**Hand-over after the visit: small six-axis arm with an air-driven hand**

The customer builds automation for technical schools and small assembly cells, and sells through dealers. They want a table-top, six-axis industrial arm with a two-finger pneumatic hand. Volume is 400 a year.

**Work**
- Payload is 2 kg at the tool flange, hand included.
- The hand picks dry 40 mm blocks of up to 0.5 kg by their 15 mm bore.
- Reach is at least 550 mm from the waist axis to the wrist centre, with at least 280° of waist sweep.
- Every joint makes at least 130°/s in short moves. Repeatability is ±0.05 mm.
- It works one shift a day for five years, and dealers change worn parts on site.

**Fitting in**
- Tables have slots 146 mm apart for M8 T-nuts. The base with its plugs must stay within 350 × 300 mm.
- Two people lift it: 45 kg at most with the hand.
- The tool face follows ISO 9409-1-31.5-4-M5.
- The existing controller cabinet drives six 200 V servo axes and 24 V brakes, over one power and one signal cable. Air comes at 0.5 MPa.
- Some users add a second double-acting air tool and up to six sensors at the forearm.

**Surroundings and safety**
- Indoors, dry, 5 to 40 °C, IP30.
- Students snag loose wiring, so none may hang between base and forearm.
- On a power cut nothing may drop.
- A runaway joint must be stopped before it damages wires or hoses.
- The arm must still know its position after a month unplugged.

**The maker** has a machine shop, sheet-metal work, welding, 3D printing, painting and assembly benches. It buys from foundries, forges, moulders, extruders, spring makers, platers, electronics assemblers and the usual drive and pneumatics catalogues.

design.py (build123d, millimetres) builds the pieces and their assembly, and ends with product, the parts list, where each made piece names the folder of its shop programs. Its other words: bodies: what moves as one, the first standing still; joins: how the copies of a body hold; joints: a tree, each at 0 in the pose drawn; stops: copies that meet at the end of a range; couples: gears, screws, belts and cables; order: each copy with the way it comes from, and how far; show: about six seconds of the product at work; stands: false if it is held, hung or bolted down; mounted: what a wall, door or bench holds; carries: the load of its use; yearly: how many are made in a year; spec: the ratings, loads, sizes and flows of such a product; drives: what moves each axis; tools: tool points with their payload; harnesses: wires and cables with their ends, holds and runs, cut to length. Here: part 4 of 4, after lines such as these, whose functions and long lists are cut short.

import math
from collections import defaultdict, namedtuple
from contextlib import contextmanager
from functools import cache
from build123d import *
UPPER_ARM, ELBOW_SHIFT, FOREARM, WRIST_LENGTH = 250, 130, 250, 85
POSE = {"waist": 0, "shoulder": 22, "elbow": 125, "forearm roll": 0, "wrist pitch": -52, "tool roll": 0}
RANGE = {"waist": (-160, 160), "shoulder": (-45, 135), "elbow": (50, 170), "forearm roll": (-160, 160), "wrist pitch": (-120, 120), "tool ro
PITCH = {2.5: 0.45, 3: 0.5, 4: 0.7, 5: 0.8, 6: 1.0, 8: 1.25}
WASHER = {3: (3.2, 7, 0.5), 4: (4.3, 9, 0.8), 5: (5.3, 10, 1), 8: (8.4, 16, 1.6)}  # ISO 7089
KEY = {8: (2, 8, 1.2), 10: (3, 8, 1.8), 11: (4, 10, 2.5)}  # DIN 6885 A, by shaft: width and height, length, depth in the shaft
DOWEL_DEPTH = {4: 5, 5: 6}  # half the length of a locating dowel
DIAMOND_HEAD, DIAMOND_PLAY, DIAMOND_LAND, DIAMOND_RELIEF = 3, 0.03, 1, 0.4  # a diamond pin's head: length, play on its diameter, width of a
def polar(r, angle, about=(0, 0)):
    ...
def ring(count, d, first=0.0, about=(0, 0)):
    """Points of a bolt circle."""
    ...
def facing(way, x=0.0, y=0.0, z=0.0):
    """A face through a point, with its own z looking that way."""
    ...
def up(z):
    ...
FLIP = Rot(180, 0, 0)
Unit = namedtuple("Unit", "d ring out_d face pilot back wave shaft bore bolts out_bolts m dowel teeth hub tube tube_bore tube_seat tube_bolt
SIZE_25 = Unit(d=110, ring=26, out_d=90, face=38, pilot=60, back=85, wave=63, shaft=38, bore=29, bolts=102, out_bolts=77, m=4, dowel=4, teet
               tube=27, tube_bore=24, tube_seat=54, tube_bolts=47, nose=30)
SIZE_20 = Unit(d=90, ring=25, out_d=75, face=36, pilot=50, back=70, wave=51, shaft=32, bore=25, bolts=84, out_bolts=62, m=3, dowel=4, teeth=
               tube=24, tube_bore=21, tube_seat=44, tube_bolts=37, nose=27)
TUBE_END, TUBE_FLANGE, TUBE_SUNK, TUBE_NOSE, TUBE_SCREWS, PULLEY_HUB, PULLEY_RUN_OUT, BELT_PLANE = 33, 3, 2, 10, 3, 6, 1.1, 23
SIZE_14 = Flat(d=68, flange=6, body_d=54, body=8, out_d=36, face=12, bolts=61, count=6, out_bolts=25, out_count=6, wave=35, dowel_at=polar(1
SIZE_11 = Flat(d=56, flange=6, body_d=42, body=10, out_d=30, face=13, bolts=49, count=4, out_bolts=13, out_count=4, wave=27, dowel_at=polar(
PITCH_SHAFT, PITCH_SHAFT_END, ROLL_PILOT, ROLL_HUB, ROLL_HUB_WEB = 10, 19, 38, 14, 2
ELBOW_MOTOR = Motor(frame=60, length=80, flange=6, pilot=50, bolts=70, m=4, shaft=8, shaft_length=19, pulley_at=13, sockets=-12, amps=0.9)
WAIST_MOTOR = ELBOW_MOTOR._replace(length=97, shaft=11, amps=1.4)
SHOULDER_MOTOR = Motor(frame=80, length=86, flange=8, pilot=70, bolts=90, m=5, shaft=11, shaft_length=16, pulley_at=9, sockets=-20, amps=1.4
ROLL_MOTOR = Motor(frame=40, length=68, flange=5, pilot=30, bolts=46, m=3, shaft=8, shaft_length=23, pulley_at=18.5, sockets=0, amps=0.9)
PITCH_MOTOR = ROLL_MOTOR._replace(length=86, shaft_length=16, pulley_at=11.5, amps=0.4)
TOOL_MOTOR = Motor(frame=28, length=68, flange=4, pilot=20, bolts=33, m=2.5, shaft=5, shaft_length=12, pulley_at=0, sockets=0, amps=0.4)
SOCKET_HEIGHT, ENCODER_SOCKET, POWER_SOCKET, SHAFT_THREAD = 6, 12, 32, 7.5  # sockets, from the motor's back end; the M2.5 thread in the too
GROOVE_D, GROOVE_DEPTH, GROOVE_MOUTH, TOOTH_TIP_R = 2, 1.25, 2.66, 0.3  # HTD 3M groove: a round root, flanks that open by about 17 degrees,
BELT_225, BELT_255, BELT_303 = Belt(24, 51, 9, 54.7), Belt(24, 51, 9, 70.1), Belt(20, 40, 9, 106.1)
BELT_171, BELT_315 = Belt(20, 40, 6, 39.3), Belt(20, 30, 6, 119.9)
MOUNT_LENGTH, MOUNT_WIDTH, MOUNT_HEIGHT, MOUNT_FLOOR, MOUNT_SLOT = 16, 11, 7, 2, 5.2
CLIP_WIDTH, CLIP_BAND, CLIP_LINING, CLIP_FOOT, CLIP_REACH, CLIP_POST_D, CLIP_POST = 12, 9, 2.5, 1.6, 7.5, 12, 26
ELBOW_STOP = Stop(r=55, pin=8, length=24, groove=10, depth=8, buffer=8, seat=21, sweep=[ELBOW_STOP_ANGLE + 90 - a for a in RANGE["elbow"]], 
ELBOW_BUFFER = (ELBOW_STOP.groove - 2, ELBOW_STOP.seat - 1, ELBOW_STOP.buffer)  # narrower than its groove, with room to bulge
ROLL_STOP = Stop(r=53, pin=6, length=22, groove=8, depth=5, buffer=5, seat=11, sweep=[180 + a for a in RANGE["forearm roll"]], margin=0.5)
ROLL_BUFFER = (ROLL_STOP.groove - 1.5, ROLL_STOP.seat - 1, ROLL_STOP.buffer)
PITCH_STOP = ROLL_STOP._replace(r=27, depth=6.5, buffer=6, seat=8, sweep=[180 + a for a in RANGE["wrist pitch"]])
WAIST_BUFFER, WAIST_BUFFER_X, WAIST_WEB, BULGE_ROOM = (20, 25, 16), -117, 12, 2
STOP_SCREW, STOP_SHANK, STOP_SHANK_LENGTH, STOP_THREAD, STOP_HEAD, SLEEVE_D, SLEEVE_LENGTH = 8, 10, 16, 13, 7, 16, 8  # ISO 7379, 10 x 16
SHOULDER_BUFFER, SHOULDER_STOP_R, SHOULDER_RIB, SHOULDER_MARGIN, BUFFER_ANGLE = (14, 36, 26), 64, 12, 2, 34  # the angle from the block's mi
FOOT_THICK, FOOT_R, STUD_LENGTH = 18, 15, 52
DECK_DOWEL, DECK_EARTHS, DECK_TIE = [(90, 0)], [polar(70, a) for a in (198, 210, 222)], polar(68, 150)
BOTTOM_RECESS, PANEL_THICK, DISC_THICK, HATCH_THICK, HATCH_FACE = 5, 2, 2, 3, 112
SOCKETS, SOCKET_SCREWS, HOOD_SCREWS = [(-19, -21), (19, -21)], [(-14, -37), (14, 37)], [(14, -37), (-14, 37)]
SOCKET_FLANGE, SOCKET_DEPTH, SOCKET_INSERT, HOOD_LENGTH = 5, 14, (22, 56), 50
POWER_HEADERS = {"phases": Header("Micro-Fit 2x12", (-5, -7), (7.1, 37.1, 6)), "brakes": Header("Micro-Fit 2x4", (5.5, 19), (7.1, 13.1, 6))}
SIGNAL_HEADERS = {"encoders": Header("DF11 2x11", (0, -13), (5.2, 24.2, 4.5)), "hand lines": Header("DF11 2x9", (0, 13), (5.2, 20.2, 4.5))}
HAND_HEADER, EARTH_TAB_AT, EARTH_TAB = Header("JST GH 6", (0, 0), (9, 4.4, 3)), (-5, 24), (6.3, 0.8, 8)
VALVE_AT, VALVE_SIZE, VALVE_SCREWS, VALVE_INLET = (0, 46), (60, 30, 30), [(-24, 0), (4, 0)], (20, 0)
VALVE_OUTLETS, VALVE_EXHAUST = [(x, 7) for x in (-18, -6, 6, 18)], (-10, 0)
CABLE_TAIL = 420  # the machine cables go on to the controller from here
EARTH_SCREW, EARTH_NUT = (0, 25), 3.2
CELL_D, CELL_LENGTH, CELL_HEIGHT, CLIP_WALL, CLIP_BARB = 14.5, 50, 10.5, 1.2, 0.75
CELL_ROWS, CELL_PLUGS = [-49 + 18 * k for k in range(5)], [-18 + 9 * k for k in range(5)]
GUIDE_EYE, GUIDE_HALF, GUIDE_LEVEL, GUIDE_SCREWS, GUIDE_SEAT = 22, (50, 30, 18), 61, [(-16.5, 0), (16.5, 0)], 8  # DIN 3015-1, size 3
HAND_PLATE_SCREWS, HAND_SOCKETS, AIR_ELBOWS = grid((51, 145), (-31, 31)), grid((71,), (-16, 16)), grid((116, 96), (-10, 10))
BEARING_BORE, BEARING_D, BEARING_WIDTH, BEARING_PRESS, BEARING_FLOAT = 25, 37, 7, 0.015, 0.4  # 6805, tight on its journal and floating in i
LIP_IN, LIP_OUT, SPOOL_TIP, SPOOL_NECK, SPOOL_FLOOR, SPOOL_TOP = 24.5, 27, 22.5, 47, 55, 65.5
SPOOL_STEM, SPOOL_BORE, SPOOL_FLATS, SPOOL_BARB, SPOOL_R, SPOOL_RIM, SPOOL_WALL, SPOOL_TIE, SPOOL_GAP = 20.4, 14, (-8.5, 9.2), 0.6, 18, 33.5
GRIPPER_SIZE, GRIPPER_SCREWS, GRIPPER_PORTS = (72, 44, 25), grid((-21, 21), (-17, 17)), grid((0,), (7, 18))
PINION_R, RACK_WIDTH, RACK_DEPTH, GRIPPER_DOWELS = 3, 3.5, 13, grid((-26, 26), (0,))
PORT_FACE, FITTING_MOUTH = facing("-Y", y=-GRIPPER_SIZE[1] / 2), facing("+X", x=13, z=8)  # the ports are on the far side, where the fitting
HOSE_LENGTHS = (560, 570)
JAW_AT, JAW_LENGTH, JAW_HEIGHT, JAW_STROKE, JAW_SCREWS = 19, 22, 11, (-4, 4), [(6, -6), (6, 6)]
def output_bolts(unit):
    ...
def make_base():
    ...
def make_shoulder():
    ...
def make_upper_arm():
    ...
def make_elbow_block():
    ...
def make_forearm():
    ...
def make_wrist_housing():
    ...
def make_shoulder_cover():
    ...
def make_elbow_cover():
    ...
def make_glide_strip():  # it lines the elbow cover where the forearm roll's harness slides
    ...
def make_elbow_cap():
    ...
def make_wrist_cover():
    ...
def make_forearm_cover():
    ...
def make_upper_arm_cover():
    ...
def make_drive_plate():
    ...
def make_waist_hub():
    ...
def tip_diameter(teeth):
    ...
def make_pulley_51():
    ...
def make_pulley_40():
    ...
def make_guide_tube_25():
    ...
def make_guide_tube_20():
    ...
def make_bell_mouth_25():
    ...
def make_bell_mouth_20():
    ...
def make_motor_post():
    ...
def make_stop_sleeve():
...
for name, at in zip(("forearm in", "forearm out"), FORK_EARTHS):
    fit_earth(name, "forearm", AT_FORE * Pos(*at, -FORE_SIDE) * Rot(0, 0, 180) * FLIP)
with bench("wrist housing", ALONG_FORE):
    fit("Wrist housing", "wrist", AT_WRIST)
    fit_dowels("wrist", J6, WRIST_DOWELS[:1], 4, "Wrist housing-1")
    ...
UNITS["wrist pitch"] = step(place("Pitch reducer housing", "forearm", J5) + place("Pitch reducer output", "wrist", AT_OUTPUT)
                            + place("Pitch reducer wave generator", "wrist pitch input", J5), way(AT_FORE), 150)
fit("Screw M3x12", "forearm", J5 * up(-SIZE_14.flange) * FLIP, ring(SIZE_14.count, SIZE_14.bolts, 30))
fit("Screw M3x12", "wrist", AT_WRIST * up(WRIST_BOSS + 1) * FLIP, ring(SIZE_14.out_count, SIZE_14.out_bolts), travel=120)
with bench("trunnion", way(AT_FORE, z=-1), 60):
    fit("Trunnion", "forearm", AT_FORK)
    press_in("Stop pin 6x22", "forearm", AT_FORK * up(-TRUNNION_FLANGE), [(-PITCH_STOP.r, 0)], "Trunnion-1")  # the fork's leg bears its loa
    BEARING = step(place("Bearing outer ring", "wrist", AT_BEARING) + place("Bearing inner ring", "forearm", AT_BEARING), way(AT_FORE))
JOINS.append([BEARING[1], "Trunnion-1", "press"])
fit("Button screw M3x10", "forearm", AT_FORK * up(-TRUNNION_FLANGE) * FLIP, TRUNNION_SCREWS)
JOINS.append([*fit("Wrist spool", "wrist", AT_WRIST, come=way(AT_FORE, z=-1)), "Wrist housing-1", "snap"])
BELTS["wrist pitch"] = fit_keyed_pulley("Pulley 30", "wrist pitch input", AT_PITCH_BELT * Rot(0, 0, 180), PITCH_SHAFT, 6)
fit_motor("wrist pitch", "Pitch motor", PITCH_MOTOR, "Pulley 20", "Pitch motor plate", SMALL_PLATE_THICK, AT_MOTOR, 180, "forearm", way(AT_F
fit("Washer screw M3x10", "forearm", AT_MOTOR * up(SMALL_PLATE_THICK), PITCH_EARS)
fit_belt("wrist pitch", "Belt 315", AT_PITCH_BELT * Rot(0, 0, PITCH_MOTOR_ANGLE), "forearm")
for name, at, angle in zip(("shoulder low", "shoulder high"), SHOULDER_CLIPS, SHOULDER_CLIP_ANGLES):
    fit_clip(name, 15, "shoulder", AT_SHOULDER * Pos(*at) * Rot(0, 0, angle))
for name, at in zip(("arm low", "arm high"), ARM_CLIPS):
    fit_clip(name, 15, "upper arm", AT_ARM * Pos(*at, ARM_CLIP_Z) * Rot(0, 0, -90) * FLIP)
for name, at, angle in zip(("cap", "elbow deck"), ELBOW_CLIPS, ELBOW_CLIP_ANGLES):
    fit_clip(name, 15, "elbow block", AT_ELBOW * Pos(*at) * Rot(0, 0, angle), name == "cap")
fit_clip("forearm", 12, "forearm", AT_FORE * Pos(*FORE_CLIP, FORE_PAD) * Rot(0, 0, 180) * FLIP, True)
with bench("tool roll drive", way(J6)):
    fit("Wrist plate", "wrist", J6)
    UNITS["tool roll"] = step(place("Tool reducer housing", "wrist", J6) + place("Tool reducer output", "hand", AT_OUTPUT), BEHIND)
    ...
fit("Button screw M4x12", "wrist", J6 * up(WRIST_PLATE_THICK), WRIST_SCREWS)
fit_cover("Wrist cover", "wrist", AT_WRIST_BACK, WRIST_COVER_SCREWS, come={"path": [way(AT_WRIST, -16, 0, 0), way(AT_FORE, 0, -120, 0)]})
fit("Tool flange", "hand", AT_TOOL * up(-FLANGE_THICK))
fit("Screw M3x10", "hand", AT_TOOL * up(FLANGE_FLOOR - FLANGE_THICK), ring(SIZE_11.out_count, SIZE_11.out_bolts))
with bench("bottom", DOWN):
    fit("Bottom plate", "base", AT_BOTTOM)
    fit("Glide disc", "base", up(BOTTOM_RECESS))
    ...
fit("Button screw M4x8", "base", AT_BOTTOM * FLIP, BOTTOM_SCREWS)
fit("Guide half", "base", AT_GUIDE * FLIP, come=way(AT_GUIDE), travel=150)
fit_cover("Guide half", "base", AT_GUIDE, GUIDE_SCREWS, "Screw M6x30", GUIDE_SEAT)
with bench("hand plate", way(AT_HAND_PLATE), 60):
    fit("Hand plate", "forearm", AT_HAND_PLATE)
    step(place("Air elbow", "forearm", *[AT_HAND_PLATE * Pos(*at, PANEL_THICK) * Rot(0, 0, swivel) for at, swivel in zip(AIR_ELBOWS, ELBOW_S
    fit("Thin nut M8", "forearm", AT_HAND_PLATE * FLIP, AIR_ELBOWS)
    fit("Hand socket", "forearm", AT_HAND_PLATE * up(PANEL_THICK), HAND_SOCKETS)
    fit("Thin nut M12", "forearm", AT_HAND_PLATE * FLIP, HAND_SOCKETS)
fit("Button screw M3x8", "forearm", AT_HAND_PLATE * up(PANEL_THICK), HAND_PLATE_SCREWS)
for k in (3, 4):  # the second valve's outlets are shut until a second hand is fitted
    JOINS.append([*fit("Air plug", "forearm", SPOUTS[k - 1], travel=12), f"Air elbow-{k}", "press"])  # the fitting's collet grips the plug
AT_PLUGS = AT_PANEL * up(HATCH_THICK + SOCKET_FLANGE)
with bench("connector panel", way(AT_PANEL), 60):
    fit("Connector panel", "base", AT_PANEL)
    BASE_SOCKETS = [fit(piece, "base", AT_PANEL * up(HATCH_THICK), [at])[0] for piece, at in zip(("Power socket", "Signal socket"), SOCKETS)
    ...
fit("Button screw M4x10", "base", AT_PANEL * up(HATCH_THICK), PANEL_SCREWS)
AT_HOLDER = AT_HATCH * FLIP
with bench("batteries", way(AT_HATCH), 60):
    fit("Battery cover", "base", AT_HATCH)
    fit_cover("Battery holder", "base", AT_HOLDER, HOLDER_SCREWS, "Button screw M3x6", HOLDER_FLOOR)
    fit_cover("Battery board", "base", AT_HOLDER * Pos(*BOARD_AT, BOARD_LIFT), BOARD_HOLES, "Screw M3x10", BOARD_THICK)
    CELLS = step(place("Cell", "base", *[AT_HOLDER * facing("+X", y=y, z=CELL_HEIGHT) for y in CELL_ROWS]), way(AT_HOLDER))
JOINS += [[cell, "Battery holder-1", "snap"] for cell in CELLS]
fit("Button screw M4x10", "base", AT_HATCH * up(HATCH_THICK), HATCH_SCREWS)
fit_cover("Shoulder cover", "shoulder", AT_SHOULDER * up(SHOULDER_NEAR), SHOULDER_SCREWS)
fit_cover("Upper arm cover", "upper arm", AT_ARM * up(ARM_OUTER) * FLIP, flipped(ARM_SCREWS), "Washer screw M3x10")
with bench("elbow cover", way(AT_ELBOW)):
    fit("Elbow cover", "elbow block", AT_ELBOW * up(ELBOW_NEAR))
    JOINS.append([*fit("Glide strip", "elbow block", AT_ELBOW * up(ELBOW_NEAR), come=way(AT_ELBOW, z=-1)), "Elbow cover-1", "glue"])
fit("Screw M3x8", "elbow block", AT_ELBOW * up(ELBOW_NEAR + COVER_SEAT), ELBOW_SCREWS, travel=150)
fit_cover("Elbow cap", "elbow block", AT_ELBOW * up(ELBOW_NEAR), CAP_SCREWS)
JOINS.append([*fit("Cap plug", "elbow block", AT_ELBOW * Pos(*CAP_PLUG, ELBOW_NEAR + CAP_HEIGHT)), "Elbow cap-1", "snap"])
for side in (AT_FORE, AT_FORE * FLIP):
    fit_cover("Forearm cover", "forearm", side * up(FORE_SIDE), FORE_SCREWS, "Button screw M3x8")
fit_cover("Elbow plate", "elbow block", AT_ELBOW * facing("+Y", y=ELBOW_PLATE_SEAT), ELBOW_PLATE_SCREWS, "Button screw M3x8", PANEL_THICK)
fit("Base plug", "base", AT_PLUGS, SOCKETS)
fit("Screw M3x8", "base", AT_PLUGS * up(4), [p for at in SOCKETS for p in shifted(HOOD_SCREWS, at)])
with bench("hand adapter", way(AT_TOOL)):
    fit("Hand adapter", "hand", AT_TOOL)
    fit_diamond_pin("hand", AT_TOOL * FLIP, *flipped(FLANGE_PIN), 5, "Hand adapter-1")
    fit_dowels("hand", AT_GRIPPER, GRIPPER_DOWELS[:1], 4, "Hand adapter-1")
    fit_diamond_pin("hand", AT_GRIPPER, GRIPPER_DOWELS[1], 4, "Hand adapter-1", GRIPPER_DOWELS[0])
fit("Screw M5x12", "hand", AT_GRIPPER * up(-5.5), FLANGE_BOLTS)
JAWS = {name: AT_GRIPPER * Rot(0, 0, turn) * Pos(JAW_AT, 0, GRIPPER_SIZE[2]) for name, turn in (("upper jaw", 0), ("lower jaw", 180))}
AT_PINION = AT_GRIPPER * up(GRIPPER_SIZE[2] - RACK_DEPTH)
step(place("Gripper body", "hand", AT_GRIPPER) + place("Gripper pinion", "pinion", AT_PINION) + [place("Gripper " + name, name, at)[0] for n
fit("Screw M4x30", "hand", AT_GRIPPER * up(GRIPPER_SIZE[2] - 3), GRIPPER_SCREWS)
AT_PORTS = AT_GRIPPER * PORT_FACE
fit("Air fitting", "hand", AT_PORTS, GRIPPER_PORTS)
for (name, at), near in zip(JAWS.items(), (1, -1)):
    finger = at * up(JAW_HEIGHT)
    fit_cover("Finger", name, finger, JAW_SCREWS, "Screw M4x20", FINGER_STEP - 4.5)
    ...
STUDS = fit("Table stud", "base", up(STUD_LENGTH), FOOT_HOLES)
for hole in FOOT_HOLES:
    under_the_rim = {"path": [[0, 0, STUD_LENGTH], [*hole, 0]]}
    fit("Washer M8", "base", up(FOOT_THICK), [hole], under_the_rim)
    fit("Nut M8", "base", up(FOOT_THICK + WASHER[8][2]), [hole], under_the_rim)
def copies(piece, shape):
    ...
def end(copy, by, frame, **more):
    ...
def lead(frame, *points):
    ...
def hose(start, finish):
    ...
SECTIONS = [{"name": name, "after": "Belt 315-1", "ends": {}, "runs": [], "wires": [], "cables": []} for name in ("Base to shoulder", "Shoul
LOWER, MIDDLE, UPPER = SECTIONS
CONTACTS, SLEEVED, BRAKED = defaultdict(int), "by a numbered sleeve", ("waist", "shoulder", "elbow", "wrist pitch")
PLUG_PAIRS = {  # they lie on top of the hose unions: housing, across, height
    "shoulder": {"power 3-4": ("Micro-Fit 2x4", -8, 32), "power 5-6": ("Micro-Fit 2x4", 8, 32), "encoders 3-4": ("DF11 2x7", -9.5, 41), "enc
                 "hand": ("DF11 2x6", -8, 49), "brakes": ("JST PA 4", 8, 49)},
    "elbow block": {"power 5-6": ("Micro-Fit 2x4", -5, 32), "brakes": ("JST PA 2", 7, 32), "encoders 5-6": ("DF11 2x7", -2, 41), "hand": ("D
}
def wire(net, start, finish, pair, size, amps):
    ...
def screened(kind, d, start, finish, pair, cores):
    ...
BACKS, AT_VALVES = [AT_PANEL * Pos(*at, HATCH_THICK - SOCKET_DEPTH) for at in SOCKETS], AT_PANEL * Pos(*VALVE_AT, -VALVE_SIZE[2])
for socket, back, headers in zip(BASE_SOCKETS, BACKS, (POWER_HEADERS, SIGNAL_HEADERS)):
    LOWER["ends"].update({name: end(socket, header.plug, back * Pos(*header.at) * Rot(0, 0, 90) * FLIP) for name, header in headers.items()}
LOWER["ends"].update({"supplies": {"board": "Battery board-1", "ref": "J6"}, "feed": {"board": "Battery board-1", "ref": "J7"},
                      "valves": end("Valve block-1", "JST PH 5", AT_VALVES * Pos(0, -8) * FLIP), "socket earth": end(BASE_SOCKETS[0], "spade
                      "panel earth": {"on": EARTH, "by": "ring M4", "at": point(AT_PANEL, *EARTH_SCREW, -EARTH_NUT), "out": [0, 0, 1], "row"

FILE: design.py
for k, (outlet, elbow) in enumerate(zip(VALVE_OUTLETS, AIR_ELBOWS), 1):
    LOWER["ends"][f"valve air{k}"] = end("Valve block-1", "fitting", AT_VALVES * Pos(*outlet, -5) * FLIP)
    UPPER["ends"][f"hand air{k}"] = end(f"Air elbow-{k}", "fitting", AT_HAND_PLATE * Pos(*elbow, PANEL_THICK - 12) * FLIP, after="@hand plate")
    for harness, start, finish in zip(SECTIONS, ("valve", *PLUG_PAIRS), (*PLUG_PAIRS, "hand")):
        harness["cables"].append(hose(f"{start} air{k}", f"{finish} air{k}"))
for k, (joint, harness) in enumerate(zip(POSE, (LOWER, LOWER, MIDDLE, MIDDLE, UPPER, UPPER)), 1):
    (stator, _, frame, motor), axes = MOTORS[joint], "3-4" if k < 5 else "5-6"
    for name, by, back in ((f"motor{k}", "Micro-Fit 2x3", POWER_SOCKET), (f"encoder{k}", "JST GH 7", ENCODER_SOCKET)):
        harness["ends"][name] = end(stator, by, frame * facing("+X", motor.frame / 2 + SOCKET_HEIGHT, motor.sockets, back - motor.length), keyed=SLEEVED)
    size = "AWG24 flex" if motor.amps > 0.5 else "AWG26 flex"
    for pin, (net, colour) in enumerate(((f"U{k}", "red"), (f"V{k}", "white"), (f"W{k}", "black"), ("PE", "green-yellow")), 1):
        wire(net, "phases", f"motor{k}.{pin}", "power " + axes, f"{size} {colour}", motor.amps * (net != "PE"))
    if joint in BRAKED:
        wire(f"BRAKE{k}+", "brakes", f"motor{k}.5", "brakes", "AWG28 flex yellow", 0.3)
        wire(f"BRAKE{k}-", "brakes", f"motor{k}.6", "brakes", "AWG28 flex brown", 0.3)
    screened("3x0.08 screened robot cable", 2.2, "supplies", f"encoder{k}", "encoders " + axes, [("+5V", "red", 0.1), ("GND", "black", 0.1), ("BAT", "orange", 0.001)])
    screened("2x0.05 screened twisted pair robot cable", 2, "encoders", f"encoder{k}", "encoders " + axes, [(f"DATA{k}+", "blue", 0.01), (f"DATA{k}-", "violet", 0.01)])
screened("2x0.14 screened cable", 3, "encoders", "feed", None, [("+5V", "red", 0.6), ("GND", "black", 0.6)])
for pin, (net, colour) in enumerate(zip(("+24V", "OPEN1", "SHUT1", "OPEN2", "SHUT2"), ("brown", "white", "grey", "pink", "violet")), 1):
    wire(net, "hand lines", f"valves.{pin}", None, "AWG28 flex " + colour, 0.05)
for k, at in enumerate(HAND_SOCKETS, 1):
    UPPER["ends"][f"hand{k}"] = end(f"Hand socket-{k}", HAND_HEADER.plug, AT_HAND_PLATE * Pos(*at, PANEL_THICK - 12) * FLIP, keyed=SLEEVED)
    for pin, (net, colour) in enumerate(zip(("+24V", "0V", *(f"IN{4 * k - n}" for n in range(4))), ("brown", "blue", "white", "grey", "pink", "violet")), 1):
        wire(net, "hand lines", f"hand{k}.{pin}", "hand", "AWG28 flex " + colour, 0.05)
for harness, size, *lugs in ((LOWER, 1.5, "socket", "base in"), (LOWER, 1.5, "base to panel", "panel"), (LOWER, 0.75, "base out", "shoulder in"), (MIDDLE, 0.75, "shoulder out", "arm in"),
                             (MIDDLE, 0.75, "arm out", "elbow in"), (UPPER, 0.75, "elbow out", "forearm in"), (UPPER, 0.75, "forearm out", "wrist in")):
    harness["wires"].append(["PE", *(f"{lug} earth.1" for lug in lugs), f"{size} mm2 flex green-yellow", 0])
    for lug in (lug for lug in lugs if lug in EARTHS):
        screw, frame = EARTHS[lug]
        harness["ends"][f"{lug} earth"] = {"on": screw, "by": "ring M4", "at": point(frame), "out": way(frame, 1, 0, 0), "row": way(frame)}

TIED = {"deck": 7.5, "motor side": 6, "elbow": 7.5, "forearm wall": 7, "fork": 5.5, "wrist": 5.5}
HOLDS = {name: {"tie": copy, "at": point(frame, MOUNT_SLOT, 0, MOUNT_HEIGHT + TIED[name] / 2), "along": way(frame, 1, 0, 0)} for name, (copy, frame) in MOUNTS.items()}
HOLDS.update({name: {"by": copy, "at": point(eye), "along": way(eye), "after": copy} for name, (copy, eye) in CLIPS.items()})
LOOP_Z, ON_SPOOL = -SPOOL_FLOOR - 4, AT_WRIST * Rot(0, 0, SPOOL_TIE)
HOLDS["spool"] = {"tie": "Wrist spool-1", "at": point(ON_SPOOL, SPOOL_R + 3, 0, LOOP_Z), "along": way(ON_SPOOL, 0, 1, 0)}
HOLDS["base"] = {"at": [-46, -31, 114], "along": [0.6, -0.8, 0]}


def braided(*via):
    """A run that crosses a joint lies loose and greased in an open braid, so that each wire and hose twists by itself."""
    return {"via": list(via), "cover": "braid"}


def fanned(clip, parting, plugs, hoses):
    """The tails from a clip to the plug pairs and the hose union."""
    return [[clip, length, f"{parting} {name}"] for name, length in zip((*PLUG_PAIRS[parting], "air1", "air2", "air3", "air4"), plugs + hoses)]


LOWER["runs"] += [
    ["phases", 90, [-72, -10, 138], "base"], ["brakes", 90, [-76, -4, 98], [-64, 0, 112], "base"], ["encoders", 115, [-64, 20, 136], "base"], ["hand lines", 110, [-64, 20, 106], "base"],
    ["socket earth", 85, [-74, -14, 90], "base"], ["panel earth", 115, [-102, 0, 100], [-74, 4, 116], "base"], ["valves", 110, [-58, 2, 70], [-64, -2, 98], "base"],
    *[[f"valve air{k}", 132, [-52, y, 52], [-48, y / 2 + 10, 76], [-58, 0, 104], "base"] for k, (y, _) in enumerate(VALVE_OUTLETS, 1)],
    ["supplies", 130, [-17, 66, 150], [-28, 50, 138], [-48, 56, 160], "deck"], ["feed", 148, [4, 68, 150], [-20, 46, 136], [-46, 56, 158], "deck"], ["deck", 100, [-68, 4, 160], [-62, -10, 126], "base"],
    *[[f"{lug} earth", length, [x + 28, y + 2, 168], [-50, -12, 146], [-58, -14, 124], "base"] for lug, length, (x, y) in zip(("base to panel", "base in", "base out"), (100, 110, 125), DECK_EARTHS)],
    ["base", 60, [-33, -52, 101], "stay"], ["base", 135, [-20, -62, 116], [30, -70, 98], "motor1"], ["base", 145, [-20, -64, 114], [32, -68, 80], "encoder1"],
    # the waist's span makes a flat turn under the motor, and rises on the axis through its guide
    braided("stay", 720, [-25, -62, 40], [8, -70, 27], [54, -52, 27], [75, 0, 27], [54, 52, 27], [12, 72, 25], [-20, 54, 22], [-20, 22, 22], [-5, 4, 36], [0, 0, 54], [0, 0, 82], [0, 0, 160], [0, 0, 238],
            *lead(AT_SHOULDER, (8, 266, 8), (40, 274, 26)), "shoulder low"),
    *fanned("shoulder low", "shoulder", (65, 70, 70, 80, 75, 75), (60, 58, 67, 65)), ["shoulder low", 52, "shoulder in earth"],
    ["shoulder low", 150, *lead(AT_SHOULDER, (110, 291, 44), (96, 286, 58), (50, 278, 52)), "motor side"],
    ["motor side", 75, *lead(AT_SHOULDER, (-30, 276, 50), (-36, 294, 47)), "motor2"], ["motor side", 75, *lead(AT_SHOULDER, (-28, 277, 56), (-32, 295, 64)), "encoder2"],
]
MIDDLE["runs"] += [
    *fanned("shoulder high", "shoulder", (62, 72, 62, 72, 62, 72), (63, 57, 72, 65)), ["shoulder high", 62, "shoulder out earth"],
    braided("shoulder high", 298, *lead(AT_SHOULDER, (114, 402, 46), (94, 390, 52), (92, 368, 44), (98, 353, 20)), *lead(AT_ARM, (0, 0, -10), (0, 0, -85), (0, 11, -108), (0, 34, -114)), "arm low"),
    ["arm low", 120, "arm high"], ["arm low", 46, "arm in earth"], ["arm high", 46, "arm out earth"],
    braided("arm high", 325, *lead(AT_ARM, (0, 217, -107), (0, 246, -70), (0, UPPER_ARM, -24)), *lead(AT_ELBOW, (0, 0, 55), (-8, 6, 80), (-30, 2, 88), (-35, -20, 86)), "cap"),
    *fanned("cap", "elbow block", (63, 78, 64, 65), (73, 69, 83, 77)),
    {"via": ["cap", 135, *lead(AT_ELBOW, (18, -32, 90), (28, 0, 88), (32, 26, 64), (24, 40, 46)), "elbow deck", 75, *lead(AT_ELBOW, (-16, 64, 32)), "elbow"], "cover": "ties"},
    ["elbow", 70, *lead(AT_ELBOW, (-66, 106, 10), (-77, 112, -6)), "motor3"], ["elbow", 90, *lead(AT_ELBOW, (-64, 102, 8), (-70, 110, -18), (-78, 106, -34)), "encoder3"],
    ["elbow", 100, *lead(AT_ELBOW, (-62, 108, 22), (-71, 145, 28)), "motor4"], ["elbow", 120, *lead(AT_ELBOW, (-63, 108, 22), (-70, 142, 28), (-88, 157, 24)), "encoder4"],
    ["elbow", 60, *lead(AT_ELBOW, (-66, 100, 14), (-70, 112, 8)), "elbow in earth"],
]
UPPER["runs"] += [
    *fanned("elbow deck", "elbow block", (75, 85, 85, 90), (65, 65, 75, 76)), ["elbow deck", 76, *lead(AT_ELBOW, (-10, 62, 34), (-18, 66, 14)), "elbow out earth"],
    # the forearm roll's span goes round the whole elbow block, and stays on the axis as far as the fork
    braided("elbow deck", 420, *lead(AT_ELBOW, (-12, 65, 42), (-45, 88, 42), (-90, 112, 44), (-118, 124, 22), (-102, 126, -4), (-70, ELBOW_SHIFT - 2, 0), (-40, ELBOW_SHIFT, 0), (45, ELBOW_SHIFT, 0)), "forearm"),
    *[["forearm", length, *lead(AT_FORE, (158, 12, -14), (142, 16, -30), (x + 6, 26, -10 - y)), f"hand air{k}"] for k, ((x, y), length) in enumerate(zip(AIR_ELBOWS, (122, 108, 135, 122)), 1)],
    ["forearm", 90, *lead(AT_FORE, (155, 9, 14), (140, 9, 27)), "forearm wall"],
    *[["forearm wall", length, *lead(AT_FORE, (74, 12, 28), (x - 10, 22, 12 - y)), f"hand{k}"] for k, ((x, y), length) in enumerate(zip(HAND_SOCKETS, (88, 100)), 1)],
    ["forearm wall", 80, *lead(AT_FORE, (84, 0, 27), (80, -22, 14)), "motor5"], ["forearm wall", 110, *lead(AT_FORE, (82, 0, 28), (76, -28, 14), (80, -28, -18)), "encoder5"],
    ["forearm", 130, *lead(AT_FORE, (154, 8, -14), (142, 0, -42), (152, -22, -57)), "fork"], ["forearm", 85, *lead(AT_FORE, (154, 14, -14), (146, 22, -42)), "forearm in earth"],
    ["fork", 75, *lead(AT_FORE, (158, -22, -60), (150, -4, -56)), "forearm out earth"],
    # the wrist pitch is crossed by a turn and a half of clock spring, which only bends
    braided("fork", 342, *lead(AT_FORE * Pos(FOREARM, 0), *[(*polar(31 - 0.8 * k, 45 * k - 90), LOOP_Z) for k in range(12)]), "spool"),
    ["spool", 150, *lead(AT_WRIST, (0, 21, -62), (-11, 10, -62), (-5, -3, -50), (3, 0, -34), (-8, -10, -19), (-36, -20, -12), (-54, -12, -8)), "wrist"],
    # the tool motor's leads reach out of the housing's mouth, where they are plugged
    ["wrist", 150, *lead(AT_WRIST, (-52, 20, -10), (-36, 24, -15), (18, 24, -18), (32, 32, -10), (21, 39, -2)), "motor6"],
    ["wrist", 150, *lead(AT_WRIST, (-52, 22, -4), (-36, 24, 12), (2, 24, 20), (13, 34, 16), (-4, 38, 10), (-13, 35, 2)), "encoder6"],
    ["wrist", 49, *lead(AT_WRIST, (-54, 24, -6), (-49, 25, 5)), "wrist in earth"],
]
HARNESSES = []
for harness in SECTIONS:
    stations = [station for run in harness["runs"] for station in (run["via"] if isinstance(run, dict) else run)]
    HARNESSES.append({**harness, "holds": {name: hold for name, hold in HOLDS.items() if name in stations}})
for k, (cell, y, x, length) in enumerate(zip(CELLS[::-1], CELL_ROWS[::-1], CELL_PLUGS, (50, 70, 90, 105, 120)), 1):
    side = 1 if x > 0 else -1
    HARNESSES.append({"name": f"Cell lead {k}", "after": cell,
                      "ends": {"cell": end(cell, "lead", AT_HOLDER * facing("+X" if side > 0 else "-X", side * CELL_LENGTH / 2, y, CELL_HEIGHT)), "board": {"board": "Battery board-1", "ref": f"J{k}", "keyed": "any cell suits any socket"}},
                      "runs": [["cell", length, *lead(AT_HOLDER, (side * 32, y + 2, 17), (side * 24, y + 6, 25), (x, 34, 27)), "board"]],
                      "wires": [[f"CELL{k}", "cell.1", "board.1", "AWG28 red", 0.001], ["GND", "cell.2", "board.2", "AWG28 black", 0.001]]})
for k, (port, length, shift) in enumerate(zip(GRIPPER_PORTS, HOSE_LENGTHS, (0, 12)), 1):
    loop = lead(AT_FORE, (150 + shift, 72, 16 - shift), (166 + shift, 68, 48), (166 + shift, 36 + shift / 2, 84), (190 + shift, -20 + shift, 90), (244, -36, 90 + shift / 2), (292, -4, 80 + shift / 2))
    HARNESSES.append({"name": f"Hand hose {k}",
                      "ends": {"arm": end(f"Air elbow-{k}", "fitting", PLACES["Air elbow"][k - 1] * facing("+X", x=13, z=9.5)), "hand": end(f"Air fitting-{k}", "fitting", AT_PORTS * Pos(*port) * FITTING_MOUTH)},
                      "runs": [["arm", length, *loop, *lead(AT_WRIST, (70 + shift, 8, 62), (92 + shift, 50, 42), (100 + shift, 82, 0), (102 + shift, 58, -29)), "hand"]], "cables": [hose("arm", "hand")]})
for k, (name, socket, at) in enumerate(zip(("power", "signal"), BASE_SOCKETS, SOCKETS), 1):
    HARNESSES.append({"name": f"Machine {name} cable",
                      "ends": {"arm": end(socket, "heavy-duty", AT_PLUGS * Pos(*at) * HOOD_OUTLET * up(14), drawn=f"Base plug-{k}", keyed="by coding pins"), "controller": {"by": "open", "at": [-CABLE_TAIL, at[0], 7], "out": [1, 0, 0]}},
                      "runs": [["arm", 273, [-235, at[0], 36], [-310, at[0], 12], "controller"]], "cables": [{"kind": f"black ready-made {name} cable", "d": 11, "from": "arm", "to": "controller"}]})
HARNESSES.append({"name": "Air supply", "ends": {"arm": end("Valve block-1", "fitting", AT_PANEL * Pos(*VALVE_AT) * Pos(*VALVE_INLET, 16)), "mains": {"by": "open", "at": [-CABLE_TAIL, 120, 54], "out": [1, 0, 0]}},
                  "runs": [["arm", 320, [-200, 40, 68], [-280, 80, 78], [-350, 112, 64], "mains"]], "cables": [{"kind": "blue PU hose 6 mm", "d": 6, "from": "arm", "to": "mains"}]})

if __name__ == "__main__":
    assembly = Compound(children=[
        *copies("Base", make_base()),  # Base
        *copies("Drive plate", make_drive_plate()),  # Drive plate
        *copies("Pulley 51", make_pulley_51()),  # Pulley 51
        *copies("Guide tube 25", make_guide_tube_25()),  # Guide tube 25
        *copies("Bell mouth 25", make_bell_mouth_25()),  # Bell mouth 25
        *copies("Waist hub", make_waist_hub()),  # Waist hub
        *copies("Stop sleeve", make_stop_sleeve()),  # Stop sleeve
        *copies("Shoulder", make_shoulder()),  # Shoulder
        *copies("Stop screw", make_stop_screw()),  # Stop screw
        *copies("Stop block", make_stop_block()),  # Stop block
        *copies("Waist buffer", make_block_buffer(*WAIST_BUFFER)),  # Waist buffer
        *copies("Shoulder buffer", make_block_buffer(*SHOULDER_BUFFER)),  # Shoulder buffer
        *copies("Motor post", make_motor_post()),  # Motor post
        *copies("Motor plate", make_motor_plate()),  # Motor plate
        *copies("Shoulder motor plate", make_shoulder_motor_plate()),  # Shoulder motor plate
        *copies("Bottom plate", make_bottom_plate()),  # Bottom plate
        *copies("Cable stay", make_cable_stay()),  # Cable stay
        *copies("Tie mount", make_tie_mount()),  # Tie mount
        *copies("Cable clip 15", make_cable_clip(15)),  # Cable clip 15
        *copies("Cable clip 12", make_cable_clip(12)),  # Cable clip 12
        *copies("Guide stay", make_guide_stay()),  # Guide stay
        *copies("Guide half", make_guide_half()),  # Guide half
        *copies("Glide disc", make_glide_disc()),  # Glide disc
        *copies("Glide strip", make_glide_strip()),  # Glide strip
        *copies("Clip post", make_clip_post()),  # Clip post
        *copies("Upper arm", make_upper_arm()),  # Upper arm
        *copies("Hose union", make_hose_union()),  # Hose union
        *copies("Elbow block", make_elbow_block()),  # Elbow block
        *copies("Pulley 40", make_pulley_40()),  # Pulley 40
        *copies("Guide tube 20", make_guide_tube_20()),  # Guide tube 20
        *copies("Bell mouth 20", make_bell_mouth_20()),  # Bell mouth 20
        *copies("Elbow motor plate", make_elbow_motor_plate()),  # Elbow motor plate
        *copies("Roll motor bracket", make_roll_motor_bracket()),  # Roll motor bracket
        *copies("Forearm", make_forearm()),  # Forearm
        *copies("Fork plate", make_fork_plate()),  # Fork plate
        *copies("Wrist housing", make_wrist_housing()),  # Wrist housing
        *copies("Wrist cover", make_wrist_cover()),  # Wrist cover
        *copies("Trunnion", make_trunnion()),  # Trunnion
        *copies("Wrist spool", make_wrist_spool()),  # Wrist spool
        *copies("Pitch motor plate", make_pitch_motor_plate()),  # Pitch motor plate
        *copies("Wrist plate", make_wrist_plate()),  # Wrist plate
        *copies("Motor adapter", make_motor_adapter()),  # Motor adapter
        *copies("Tool flange", make_tool_flange()),  # Tool flange
        *copies("Hand plate", make_hand_plate()),  # Hand plate
        *copies("Air elbow", make_air_elbow()),  # Air elbow
        *copies("Hand socket", make_hand_socket()),  # Hand socket
        *copies("Air plug", make_air_plug()),  # Air plug
        *copies("Connector panel", make_connector_panel()),  # Connector panel
        *copies("Power socket", make_base_socket(POWER_HEADERS)),  # Power socket
        *copies("Signal socket", make_base_socket(SIGNAL_HEADERS)),  # Signal socket
        *copies("Valve block", make_valve_block()),  # Valve block
        *copies("Battery cover", make_battery_cover()),  # Battery cover
        *copies("Battery holder", make_battery_holder()),  # Battery holder
        *copies("Battery board", make_battery_board()),  # Battery board
        *copies("Cell", make_cell()),  # Cell
        *copies("Shoulder cover", make_shoulder_cover()),  # Shoulder cover
        *copies("Upper arm cover", make_upper_arm_cover()),  # Upper arm cover

        *copies("Elbow cover", make_elbow_cover()),  # Elbow cover
        *copies("Elbow cap", make_elbow_cap()),  # Elbow cap
        *copies("Cap plug", make_cap_plug()),  # Cap plug
        *copies("Forearm cover", make_forearm_cover()),  # Forearm cover
        *copies("Elbow plate", make_elbow_plate()),  # Elbow plate
        *copies("Base plug", make_base_plug()),  # Base plug
        *copies("Hand adapter", make_hand_adapter()),  # Hand adapter
        *copies("Gripper body", make_gripper_body()),  # Gripper body
        *copies("Gripper pinion", make_gripper_pinion()),  # Gripper pinion
        *copies("Air fitting", make_air_fitting()),  # Air fitting
        *copies("Finger", make_finger()),  # Finger
        *copies("Finger tip", make_finger_tip()),  # Finger tip
        *copies("Reducer 25 housing", make_unit_housing(SIZE_25)),  # Reducer 25 housing
        *copies("Reducer 25 output", make_unit_output(SIZE_25)),  # Reducer 25 output
        *copies("Reducer 25 wave generator", make_unit_input(SIZE_25)),  # Reducer 25 wave generator
        *copies("Waist motor", make_motor(WAIST_MOTOR)),  # Waist motor
        *copies("Waist motor rotor", make_rotor(WAIST_MOTOR)),  # Waist motor rotor
        *copies("Shoulder motor", make_motor(SHOULDER_MOTOR)),  # Shoulder motor
        *copies("Shoulder motor rotor", make_rotor(SHOULDER_MOTOR)),  # Shoulder motor rotor
        *copies("Motor 100 W", make_motor(ELBOW_MOTOR)),  # Motor 100 W
        *copies("Motor 100 W rotor", make_rotor(ELBOW_MOTOR)),  # Motor 100 W rotor
        *copies("Pulley 24", make_stock_pulley(24, 9, WAIST_MOTOR.shaft)),  # Pulley 24
        *copies("Pulley 20 wide", make_stock_pulley(20, 9, ELBOW_MOTOR.shaft)),  # Pulley 20 wide
        *copies("Belt 225", make_belt(BELT_225)),  # Belt 225
        *copies("Belt 255", make_belt(BELT_255)),  # Belt 255
        *copies("Elbow reducer housing", make_unit_housing(SIZE_20)),  # Elbow reducer housing
        *copies("Elbow reducer output", make_unit_output(SIZE_20)),  # Elbow reducer output
        *copies("Elbow reducer wave generator", make_unit_input(SIZE_20)),  # Elbow reducer wave generator
        *copies("Belt 303", make_belt(BELT_303)),  # Belt 303
        *copies("Roll reducer housing", make_unit_housing(SIZE_20)),  # Roll reducer housing
        *copies("Roll reducer output", make_unit_output(SIZE_20)),  # Roll reducer output
        *copies("Roll reducer wave generator", make_unit_input(SIZE_20)),  # Roll reducer wave generator
        *copies("Roll motor", make_motor(ROLL_MOTOR)),  # Roll motor
        *copies("Roll motor rotor", make_rotor(ROLL_MOTOR)),  # Roll motor rotor
        *copies("Pulley 20", make_stock_pulley(20, 6, ROLL_MOTOR.shaft)),  # Pulley 20
        *copies("Belt 171", make_belt(BELT_171)),  # Belt 171
        *copies("Pitch reducer housing", make_flat_housing(SIZE_14)),  # Pitch reducer housing
        *copies("Pitch reducer output", make_flat_output(SIZE_14)),  # Pitch reducer output
        *copies("Pitch reducer wave generator", make_pitch_input()),  # Pitch reducer wave generator
        *copies("Bearing outer ring", make_ring(28.9, BEARING_D, BEARING_WIDTH)),  # Bearing outer ring
        *copies("Bearing inner ring", make_ring(BEARING_BORE, 28.8, BEARING_WIDTH)),  # Bearing inner ring
        *copies("Pulley 30", make_stock_pulley(30, 6, PITCH_SHAFT)),  # Pulley 30
        *copies("Pitch motor", make_motor(PITCH_MOTOR)),  # Pitch motor
        *copies("Pitch motor rotor", make_rotor(PITCH_MOTOR)),  # Pitch motor rotor
        *copies("Belt 315", make_belt(BELT_315)),  # Belt 315
        *copies("Tool reducer housing", make_flat_housing(SIZE_11)),  # Tool reducer housing
        *copies("Tool reducer output", make_flat_output(SIZE_11)),  # Tool reducer output
        *copies("Tool reducer wave generator", make_tool_input()),  # Tool reducer wave generator
        *copies("O-ring 40", make_o_ring(40)),  # O-ring 40
        *copies("O-ring 20", make_o_ring(20)),  # O-ring 20
        *copies("Tool motor", make_motor(TOOL_MOTOR)),  # Tool motor
        *copies("Tool motor rotor", make_rotor(TOOL_MOTOR)),  # Tool motor rotor
        *copies("Thin nut M8", make_nut(8, 13, 4)),  # Thin nut M8
        *copies("Thin nut M12", make_nut(12, 18, 6)),  # Thin nut M12
        *copies("Nut M4", make_nut(4, 7, EARTH_NUT)),  # Nut M4
        *copies("Gripper upper jaw", make_gripper_jaw()),  # Gripper upper jaw
        *copies("Gripper lower jaw", make_gripper_jaw()),  # Gripper lower jaw
        *copies("Table stud", make_pin(8, -STUD_LENGTH, 0)),  # Table stud
        *copies("Nut M8", make_nut(8, 13, 6.8)),  # Nut M8
        *copies("Button screw M3x10", make_button_screw(3, 10)),  # Button screw M3x10
        *copies("Button screw M3x6", make_button_screw(3, 6)),  # Button screw M3x6
        *copies("Button screw M3x8", make_button_screw(3, 8)),  # Button screw M3x8
        *copies("Button screw M4x10", make_button_screw(4, 10)),  # Button screw M4x10
        *copies("Button screw M4x12", make_button_screw(4, 12)),  # Button screw M4x12
        *copies("Button screw M4x6", make_button_screw(4, 6)),  # Button screw M4x6
        *copies("Button screw M4x8", make_button_screw(4, 8)),  # Button screw M4x8
        *copies("Dowel 4x10", make_pin(4, 0, 10)),  # Dowel 4x10
        *copies("Dowel 5x12", make_pin(5, 0, 12)),  # Dowel 5x12
        *copies("Dowel 5x20", make_pin(5, 0, 20)),  # Dowel 5x20
        *copies("Diamond pin 4x8", make_diamond_pin(4)),  # Diamond pin 4x8
        *copies("Diamond pin 5x9", make_diamond_pin(5)),  # Diamond pin 5x9
        *copies("Stop pin 6x22", make_pin(ROLL_STOP.pin, 0, ROLL_STOP.length)),  # Stop pin 6x22
        *copies("Stop pin 8x24", make_pin(ELBOW_STOP.pin, 0, ELBOW_STOP.length)),  # Stop pin 8x24
        *copies("Buffer 8x5", make_block_buffer(*ROLL_BUFFER)),  # Buffer 8x5
        *copies("Buffer 8x6", make_pin(PITCH_STOP.groove - 0.1, 0, PITCH_STOP.buffer)),  # Buffer 8x6
        *copies("Buffer 10x8", make_block_buffer(*ELBOW_BUFFER)),  # Buffer 10x8
        *copies("Key 2x2x8", make_key(8)),  # Key 2x2x8
        *copies("Key 3x3x8", make_key(10)),  # Key 3x3x8
        *copies("Key 4x4x10", make_key(11)),  # Key 4x4x10
        *copies("Screw M2.5x8", make_cap_screw(2.5, 8)),  # Screw M2.5x8
        *copies("Screw M3x10", make_cap_screw(3, 10)),  # Screw M3x10
        *copies("Screw M3x12", make_cap_screw(3, 12)),  # Screw M3x12
        *copies("Screw M3x16", make_cap_screw(3, 16)),  # Screw M3x16
        *copies("Screw M3x20", make_cap_screw(3, 20)),  # Screw M3x20
        *copies("Screw M3x30", make_cap_screw(3, 30)),  # Screw M3x30
        *copies("Screw M3x35", make_cap_screw(3, 35)),  # Screw M3x35
        *copies("Screw M3x8", make_cap_screw(3, 8)),  # Screw M3x8
        *copies("Screw M4x10", make_cap_screw(4, 10)),  # Screw M4x10
        *copies("Screw M4x16", make_cap_screw(4, 16)),  # Screw M4x16
        *copies("Screw M4x20", make_cap_screw(4, 20)),  # Screw M4x20
        *copies("Screw M4x30", make_cap_screw(4, 30)),  # Screw M4x30
        *copies("Screw M4x35", make_cap_screw(4, 35)),  # Screw M4x35
        *copies("Screw M5x12", make_cap_screw(5, 12)),  # Screw M5x12
        *copies("Screw M5x16", make_cap_screw(5, 16)),  # Screw M5x16
        *copies("Screw M5x20", make_cap_screw(5, 20)),  # Screw M5x20
        *copies("Screw M6x30", make_cap_screw(6, 30)),  # Screw M6x30
        *copies("Set screw M3x4", make_set_screw(3, 4)),  # Set screw M3x4
        *copies("Set screw M3x6", make_set_screw(3, 6)),  # Set screw M3x6
        *copies("Washer screw M3x10", make_washer_screw(3, 10)),  # Washer screw M3x10
        *copies("Washer screw M4x12", make_washer_screw(4, 12)),  # Washer screw M4x12
        *copies("Washer screw M5x20", make_washer_screw(5, 20)),  # Washer screw M5x20
        *copies("Earth screw", make_washer_screw(4, 8)),  # Earth screw
        *copies("Washer M8", make_ring(*WASHER[8])),  # Washer M8
    ])

WHITE, WHITE_PLASTIC = "#deded6 paint", "#deded6 plastic"
MADE = [
    ("aluminium A356", WHITE, ["Base", "Shoulder", "Upper arm", "Elbow block", "Forearm", "Wrist housing"]),  # the foundry delivers them solution treated and aged to T6
    ("ABS", WHITE_PLASTIC, ["Shoulder cover", "Upper arm cover", "Elbow cover", "Elbow cap", "Forearm cover", "Wrist cover"]),
    ("aluminium 6061-T6", "aluminium", ["Drive plate", "Pulley 51", "Pulley 40", "Motor adapter", "Motor post", "Clip post", "Hand adapter", "Finger", "Finger tip"]),
    ("acetal (POM)", "white plastic", ["Guide tube 25", "Guide tube 20", "Bell mouth 25", "Bell mouth 20", "Glide disc"]),
    ("steel C45", "blackened steel", ["Waist hub", "Stop block", "Trunnion", "Wrist plate", "Tool flange"]),
    ("steel C45", "zinc steel", ["Stop sleeve"]),
    ("aluminium 5052-H32", "aluminium", ["Shoulder motor plate"]),
    ("mild steel S235", "zinc steel", ["Motor plate", "Elbow motor plate", "Pitch motor plate", "Roll motor bracket", "Cable stay", "Guide stay"]),
    ("mild steel S235", WHITE, ["Connector panel", "Battery cover"]),
    ("steel DC01", "zinc steel", ["Bottom plate", "Hand plate"]),
    ("steel DC01", WHITE, ["Elbow plate", "Fork plate"]),
    ("PA12", "black plastic", ["Battery holder", "Wrist spool"]),
    ("FR4", "green plastic", ["Battery board"]),
]
PIECES = {name: {"folder": name.lower().replace(" ", "_"), "material": material, "finish": finish} for material, finish, names in MADE for name in names}


def threads(m, points, top, depth, on=Location(), male=False, pitch=None):
    return [{"male": male, "d": m, "pitch": pitch or PITCH[m], "from": point(on, *p, top), "to": point(on, *p, top - depth)} for p in points]


def buy(name, what, material, finish, grams, tapped_holes=None):
    PIECES[name] = {"bought": what, "material": material, "finish": finish, "grams": grams, **({"threads": tapped_holes} if tapped_holes else {})}


for kind, unit, what, grams in (
        ("Reducer 25", SIZE_25, "high-torque hollow shaft strain wave reducer size 25, 120:1, sealed, with crossed roller bearing", 2100),
        ("Elbow reducer", SIZE_20, "hollow shaft strain wave reducer size 20, 100:1, with 25 mm bore, sealed, with crossed roller bearing", 1380),
        ("Roll reducer", SIZE_20, "hollow shaft strain wave reducer size 20, 50:1, with 25 mm bore, sealed, with crossed roller bearing", 1380),
        ("Pitch reducer", SIZE_14, "flat strain wave reducer size 14, 100:1, with input shaft and crossed roller bearing", 320),
        ("Tool reducer", SIZE_11, "flat strain wave reducer size 11, 50:1, with crossed roller bearing", 200)):
    if isinstance(unit, Unit):
        holes = threads(unit.m, output_bolts(unit), unit.face, 12) + threads(3, ring(TUBE_SCREWS, unit.tube_bolts), unit.face - TUBE_SUNK, 6)
    else:
        holes = threads(3, ring(unit.out_count, unit.out_bolts), unit.face, 7)
    shares = (0.42, 0.44, 0.14) if isinstance(unit, Unit) else (0.58, 0.28, 0.14)
    for member, share in zip(("housing", "output", "wave generator"), shares):
        buy(f"{kind} {member}", what, "steel", "steel", round(share * grams), holes if member == "output" else None)
for kind, what, grams in (
        ("Waist motor", "AC servo motor 200 V 200 W, 0.64 N m, to 6500 rpm, with 24 V brake and absolute encoder", 1100),
        ("Shoulder motor", "flat AC servo motor 200 V 200 W, 0.64 N m, to 6500 rpm, with 24 V brake and absolute encoder", 1500),
        ("Motor 100 W", "flat AC servo motor 200 V 100 W, 0.32 N m, to 6500 rpm, with 24 V brake and absolute encoder", 900),
        ("Roll motor", "AC servo motor 200 V 100 W, 0.32 N m, 5000 rpm, with absolute encoder", 380),
        ("Pitch motor", "AC servo motor 200 V 40 W, 0.13 N m, 5000 rpm, with 24 V brake and absolute encoder", 530),
        ("Tool motor", "AC servo motor 200 V 30 W, 0.095 N m, 5000 rpm, with shaft seal and absolute encoder", 240)):
    what += ", which has a hold-up capacitor"
    buy(kind, what, "steel", "black paint", round(0.8 * grams))
    buy(kind + " rotor", what, "steel", "steel", round(0.2 * grams))
PIECES["Tool motor rotor"]["threads"] = threads(2.5, [(0, 0)], TOOL_MOTOR.shaft_length, SHAFT_THREAD)
for name, teeth, width, bore, grams in (("Pulley 24", 24, 9, 11, 9), ("Pulley 20 wide", 20, 9, 8, 7), ("Pulley 20", 20, 6, 8, 6), ("Pulley 30", 30, 6, 10, 13)):
    radius = tip_diameter(teeth) / 2 - GROOVE_DEPTH
    buy(name, f"flanged timing pulley HTD {teeth}-3M-0{width}, bore {bore} with keyway", "aluminium", "aluminium", grams, threads(3, [(0, 0)], radius, radius - bore / 2, facing("+X")))
for width, length, _ in KEY.values():
    buy(f"Key {width}x{width}x{length}", f"parallel key DIN 6885 A {width}x{width}x{length}", "steel", "steel", round(width * width * length / 135, 1))
for m, length, grams in ((3, 10, 1), (4, 12, 2.1), (5, 20, 4.4)):
    buy(f"Washer screw M{m}x{length}", f"socket cap screw M{m}x{length} with captive washer, ISO 10644", "steel", "blackened steel", grams, threads(m, [(0, 0)], 0, length - WASHER[m][2], male=True))
buy("Earth screw", "socket cap screw M4x8 with captive toothed washer", "steel", "zinc steel", 1.8, threads(4, [(0, 0)], 0, 8 - WASHER[4][2], male=True))
for stop, pin_grams in ((ELBOW_STOP, 9.4), (ROLL_STOP, 4.8)):
    buy(f"Stop pin {stop.pin}x{stop.length}", f"hardened dowel pin ISO 8734 {stop.pin}x{stop.length}", "steel", "steel", pin_grams)
for d, grams in ((4, 0.7), (5, 1.2)):
    buy(f"Diamond pin {d}x{DOWEL_DEPTH[d] + DIAMOND_HEAD}", f"hardened and ground diamond locating pin, press shank {d} m6 x {DOWEL_DEPTH[d]}, head {d - DIAMOND_PLAY:g} x {DIAMOND_HEAD}", "steel", "steel", grams)
buy("Buffer 8x6", f"urethane buffer {PITCH_STOP.groove} x {PITCH_STOP.buffer}, 75 Shore D", "rubber PU", "black rubber", 0.3)
for name, size, grams in (("Buffer 10x8", ELBOW_BUFFER, 1.4), ("Buffer 8x5", ROLL_BUFFER, 0.3)):
    buy(name, "urethane buffer block {} x {} x {}, 75 Shore D".format(*size), "rubber PU", "black rubber", grams)
for name, size in (("Waist buffer", WAIST_BUFFER), ("Shoulder buffer", SHOULDER_BUFFER)):
    buy(name, "urethane buffer block {} x {} x {}, 95 Shore A".format(*size), "rubber PU", "#d8d2b8 plastic", round(math.prod(size) / 850))
buy("Stop screw", "socket head shoulder screw ISO 7379 10 x 16, M8, 12.9", "steel", "blackened steel", 24, threads(STOP_SCREW, [(0, 0)], -STOP_SHANK_LENGTH, STOP_THREAD, male=True))
for d in (12, 15):
    buy(f"Cable clip {d}", f"rubber-lined cable clip DIN 3016, {d} x {CLIP_BAND}", "steel", "black rubber", 5)
buy("Glide strip", "self-adhesive nylon glide strip 30 x 1.5, 65 long", "PA6", "white plastic", 3)
buy("Guide half", f"half of a smooth hose clamp DIN 3015-1, size 3, bore {GUIDE_EYE}", "PP", "green plastic", 13)
for length, width in ((225, 9), (255, 9), (303, 9), (171, 6), (315, 6)):
    buy(f"Belt {length}", f"timing belt HTD {length}-3M-0{width}", "rubber CR", "black rubber", round(length * width / 400))
buy("Gripper body", "rack and pinion parallel gripper, double-acting air cylinder, bore 16, stroke 16", "aluminium", "aluminium", 230, threads(5, GRIPPER_PORTS, 0, 6, PORT_FACE))
buy("Gripper pinion", PIECES["Gripper body"]["bought"], "steel", "steel", 1)
for name in JAWS:
    buy("Gripper " + name, PIECES["Gripper body"]["bought"], "steel", "blackened steel", 65, threads(4, JAW_SCREWS, JAW_HEIGHT, 10))
for name, what in (("Power socket", "32 contacts 250 V 5 A and a leading earth contact, with two shrouded Micro-Fit headers and an earth tab behind"),
                   ("Signal socket", "40 contacts 50 V 2 A, with two shrouded DF11 headers behind")):
    buy(name, "coded rectangular feed-through panel socket, " + what, "zinc", "#b5ad98 paint", 70, threads(3, HOOD_SCREWS, SOCKET_FLANGE, SOCKET_FLANGE))
buy("Base plug", "rectangular hooded plug with gland, for up to 48 crimp contacts 250 V 5 A and earth, coded", "zinc", "#b5ad98 paint", 160)
buy("Valve block", "block of two 5/2 double solenoid valves 24 V 0.6 W, with push-in fittings and a silencer on the common exhaust", "aluminium", "grey plastic", 130, threads(4, VALVE_SCREWS, 0, 9))
buy("Hand socket", "round panel socket, 6 contacts, M12x1, with a JST GH header behind", "brass", "chrome", 14, threads(12, [(0, 0)], 0, 12, male=True, pitch=1))
buy("Air elbow", "push-in bulkhead elbow for 4 mm tube, M8x0.75", "brass", "chrome", 9, threads(8, [(0, 0)], 0, 12, male=True, pitch=0.75))
buy("Air fitting", "push-in elbow fitting for 4 mm tube, M5", "brass", "chrome", 4, threads(5, [(0, 0)], 0, 4, male=True))
buy("Air plug", "blanking plug for a 4 mm push-in fitting", "PP", "white plastic", 0.3)
buy("Hose union", "block of four push-in unions for 4 mm tube", "PBT-GF30", "grey plastic", 18)
buy("Tie mount", "screw-down cable tie mount 16 x 11", "PA6", "white plastic", 1)
buy("Cap plug", "blanking plug for an 8 mm hole", "TPE", "grey plastic", 1)
buy("Cell", "lithium cell ER6 3.6 V 2 Ah, with leads and plug", "steel", "#5a3d8a plastic", 17)
STANDARDS = {"Screw": "ISO4762", "Button screw": "ISO7380", "Set screw": "ISO4026", "Washer": "ISO7089", "Nut": "ISO4032", "Dowel": "ISO2338"}
for name in PLACES:
    kind, _, size = name.rpartition(" ")
    if kind in STANDARDS:
        PIECES[name] = {"bought": f"{STANDARDS[kind]} {size}"}
PIECES.update({"Table stud": {"bought": f"ROD M8x{STUD_LENGTH}", "hosted": True}, "Thin nut M8": {"bought": "ISO4035 M8x0.75"}, "Thin nut M12": {"bought": "ISO4035 M12x1"},
               "Bearing outer ring": {"bought": "BEARING 6805"}, "Bearing inner ring": {"bought": "BEARING 6805"},
               "O-ring 40": {"bought": "ORING 40x1"}, "O-ring 20": {"bought": "ORING 20x1"}})

# Rated torques are those of motor and belt, less the drag of a sealed hollow reducer (0.48 N m in size 25, 0.32 to 0.36 in size 20), at 85% in the gear;
# the wrist's are taken at 75%; the reducer's own rating holds where that is less. Motors give them up to 3000 rpm; top speeds are for a second or two, on overload.
# Ranges are the controller's; the first five axes meet a buffer 0.5 to 2 degrees beyond them.
Drive = namedtuple("Drive", "on moves frame carrier ratio rated peak speed")

AXES = {
    "waist": Drive("base", "shoulder", J1, "base", 121, 75, 167, 150),
    "shoulder": Drive("shoulder", "upper arm", J2, "shoulder", 121, 75, 167, 150),
    "elbow": Drive("upper arm", "elbow block", J3, "elbow block", -101, 27, 82, 180),
    "forearm roll": Drive("elbow block", "forearm", J4, "elbow block", 51, 9, 27, 240),
    "wrist pitch": Drive("forearm", "wrist", J5, "forearm", -100, 5.4, 19, 180),
    "tool roll": Drive("wrist", "hand", J6, "wrist", -50, 3.3, 8, 330),
}
JOINTS, COUPLES, DRIVES = [], [], []
for name, axis in AXES.items():
    line = {"type": "hinge", "at": point(axis.frame, z=5), "axis": way(axis.frame)}
    JOINTS.append({"name": name, "on": axis.on, "moves": axis.moves, **line, "range": [end - POSE[name] for end in RANGE[name]]})
    JOINTS.append({"name": name + " input", "on": axis.carrier, "moves": name + " input", **line})
    COUPLES.append({"follows": name + " input", "drive": name, "ratio": axis.ratio, "between": [UNITS[name][2], UNITS[name][1]], "unit": True})
    if name in BELTS:
        small, large, belt = BELTS[name]
        JOINTS.append({"name": name + " rotor", "on": axis.carrier, "moves": name + " rotor", **line, "at": point(MOTORS[name][2])})
        COUPLES.append({"follows": name + " rotor", "drive": name + " input", "between": [small, large], "belt": belt})
    DRIVES.append({"joint": name, "by": MOTORS[name][:2], "rated": axis.rated, "peak": axis.peak, "speed": axis.speed, "brake": name in BRAKED})
for name, at in JAWS.items():
    JOINTS.append({"name": name, "type": "slide", "on": "hand", "moves": name, "at": point(at), "axis": way(at, 1, 0, 0), "range": list(JAW_STROKE)})
DRIVES.append({"joint": "upper jaw", "by": ["Gripper body-1", "Gripper upper jaw-1"], "rated": 90, "peak": 90, "speed": 60})  # 45 N a jaw: for dry workpieces up to 0.5 kg
JOINTS.append({"name": "pinion", "type": "hinge", "on": "hand", "moves": "pinion", "at": point(AT_PINION), "axis": way(AT_PINION, z=-1)})
COUPLES += [{"follows": "pinion", "drive": "upper jaw", "ratio": math.degrees(1 / PINION_R), "between": ["Gripper pinion-1", "Gripper upper jaw-1"], "unit": True},
            {"follows": "lower jaw", "drive": "pinion", "ratio": math.radians(PINION_R), "between": ["Gripper lower jaw-1", "Gripper pinion-1"], "unit": True}]

product = {
    "name": "Six-axis industrial arm with pneumatic hand",
    "yearly": 400,
    "pieces": PIECES,
    "bodies": dict(BODIES),
    "joins": JOINS,
    "joints": JOINTS,
    "stops": [{"joint": name, "at": end, "between": [f"Gripper {name}-1", "Gripper body-1"]} for name in JAWS for end in JAW_STROKE],
    "couples": COUPLES,
    "drives": DRIVES,
    "tools": [{"on": "Tool flange-1", "at": point(AT_TOOL), "payload_kg": 2}],
    "carries": [{"on": ["Tool flange-1"], "newtons": 20}],
    "harnesses": HARNESSES,
    "order": STEPS[0],
    "show": [
        {"move": {"waist": -35, "shoulder": 44, "elbow": -28, "wrist pitch": 69, "upper jaw": -4}, "seconds": 1.4},
        {"move": {"upper jaw": 4}, "seconds": 0.3},
        {"move": {"waist": 5, "shoulder": -20, "elbow": -35, "forearm roll": 90, "wrist pitch": 11, "tool roll": -110}, "seconds": 1.5},
        {"move": {"waist": 45, "shoulder": 48, "elbow": -37, "forearm roll": 0, "wrist pitch": 74, "tool roll": 100}, "seconds": 1.6},
        {"move": {"upper jaw": -4}, "seconds": 0.3},
        {"move": {name: 0 for name in (*AXES, "upper jaw")}, "seconds": 1.3},
    ],
    "stands": False,
    "mounted": ["Base-1", *STUDS],
    "spec": {"grams": 37000 + 700},
}
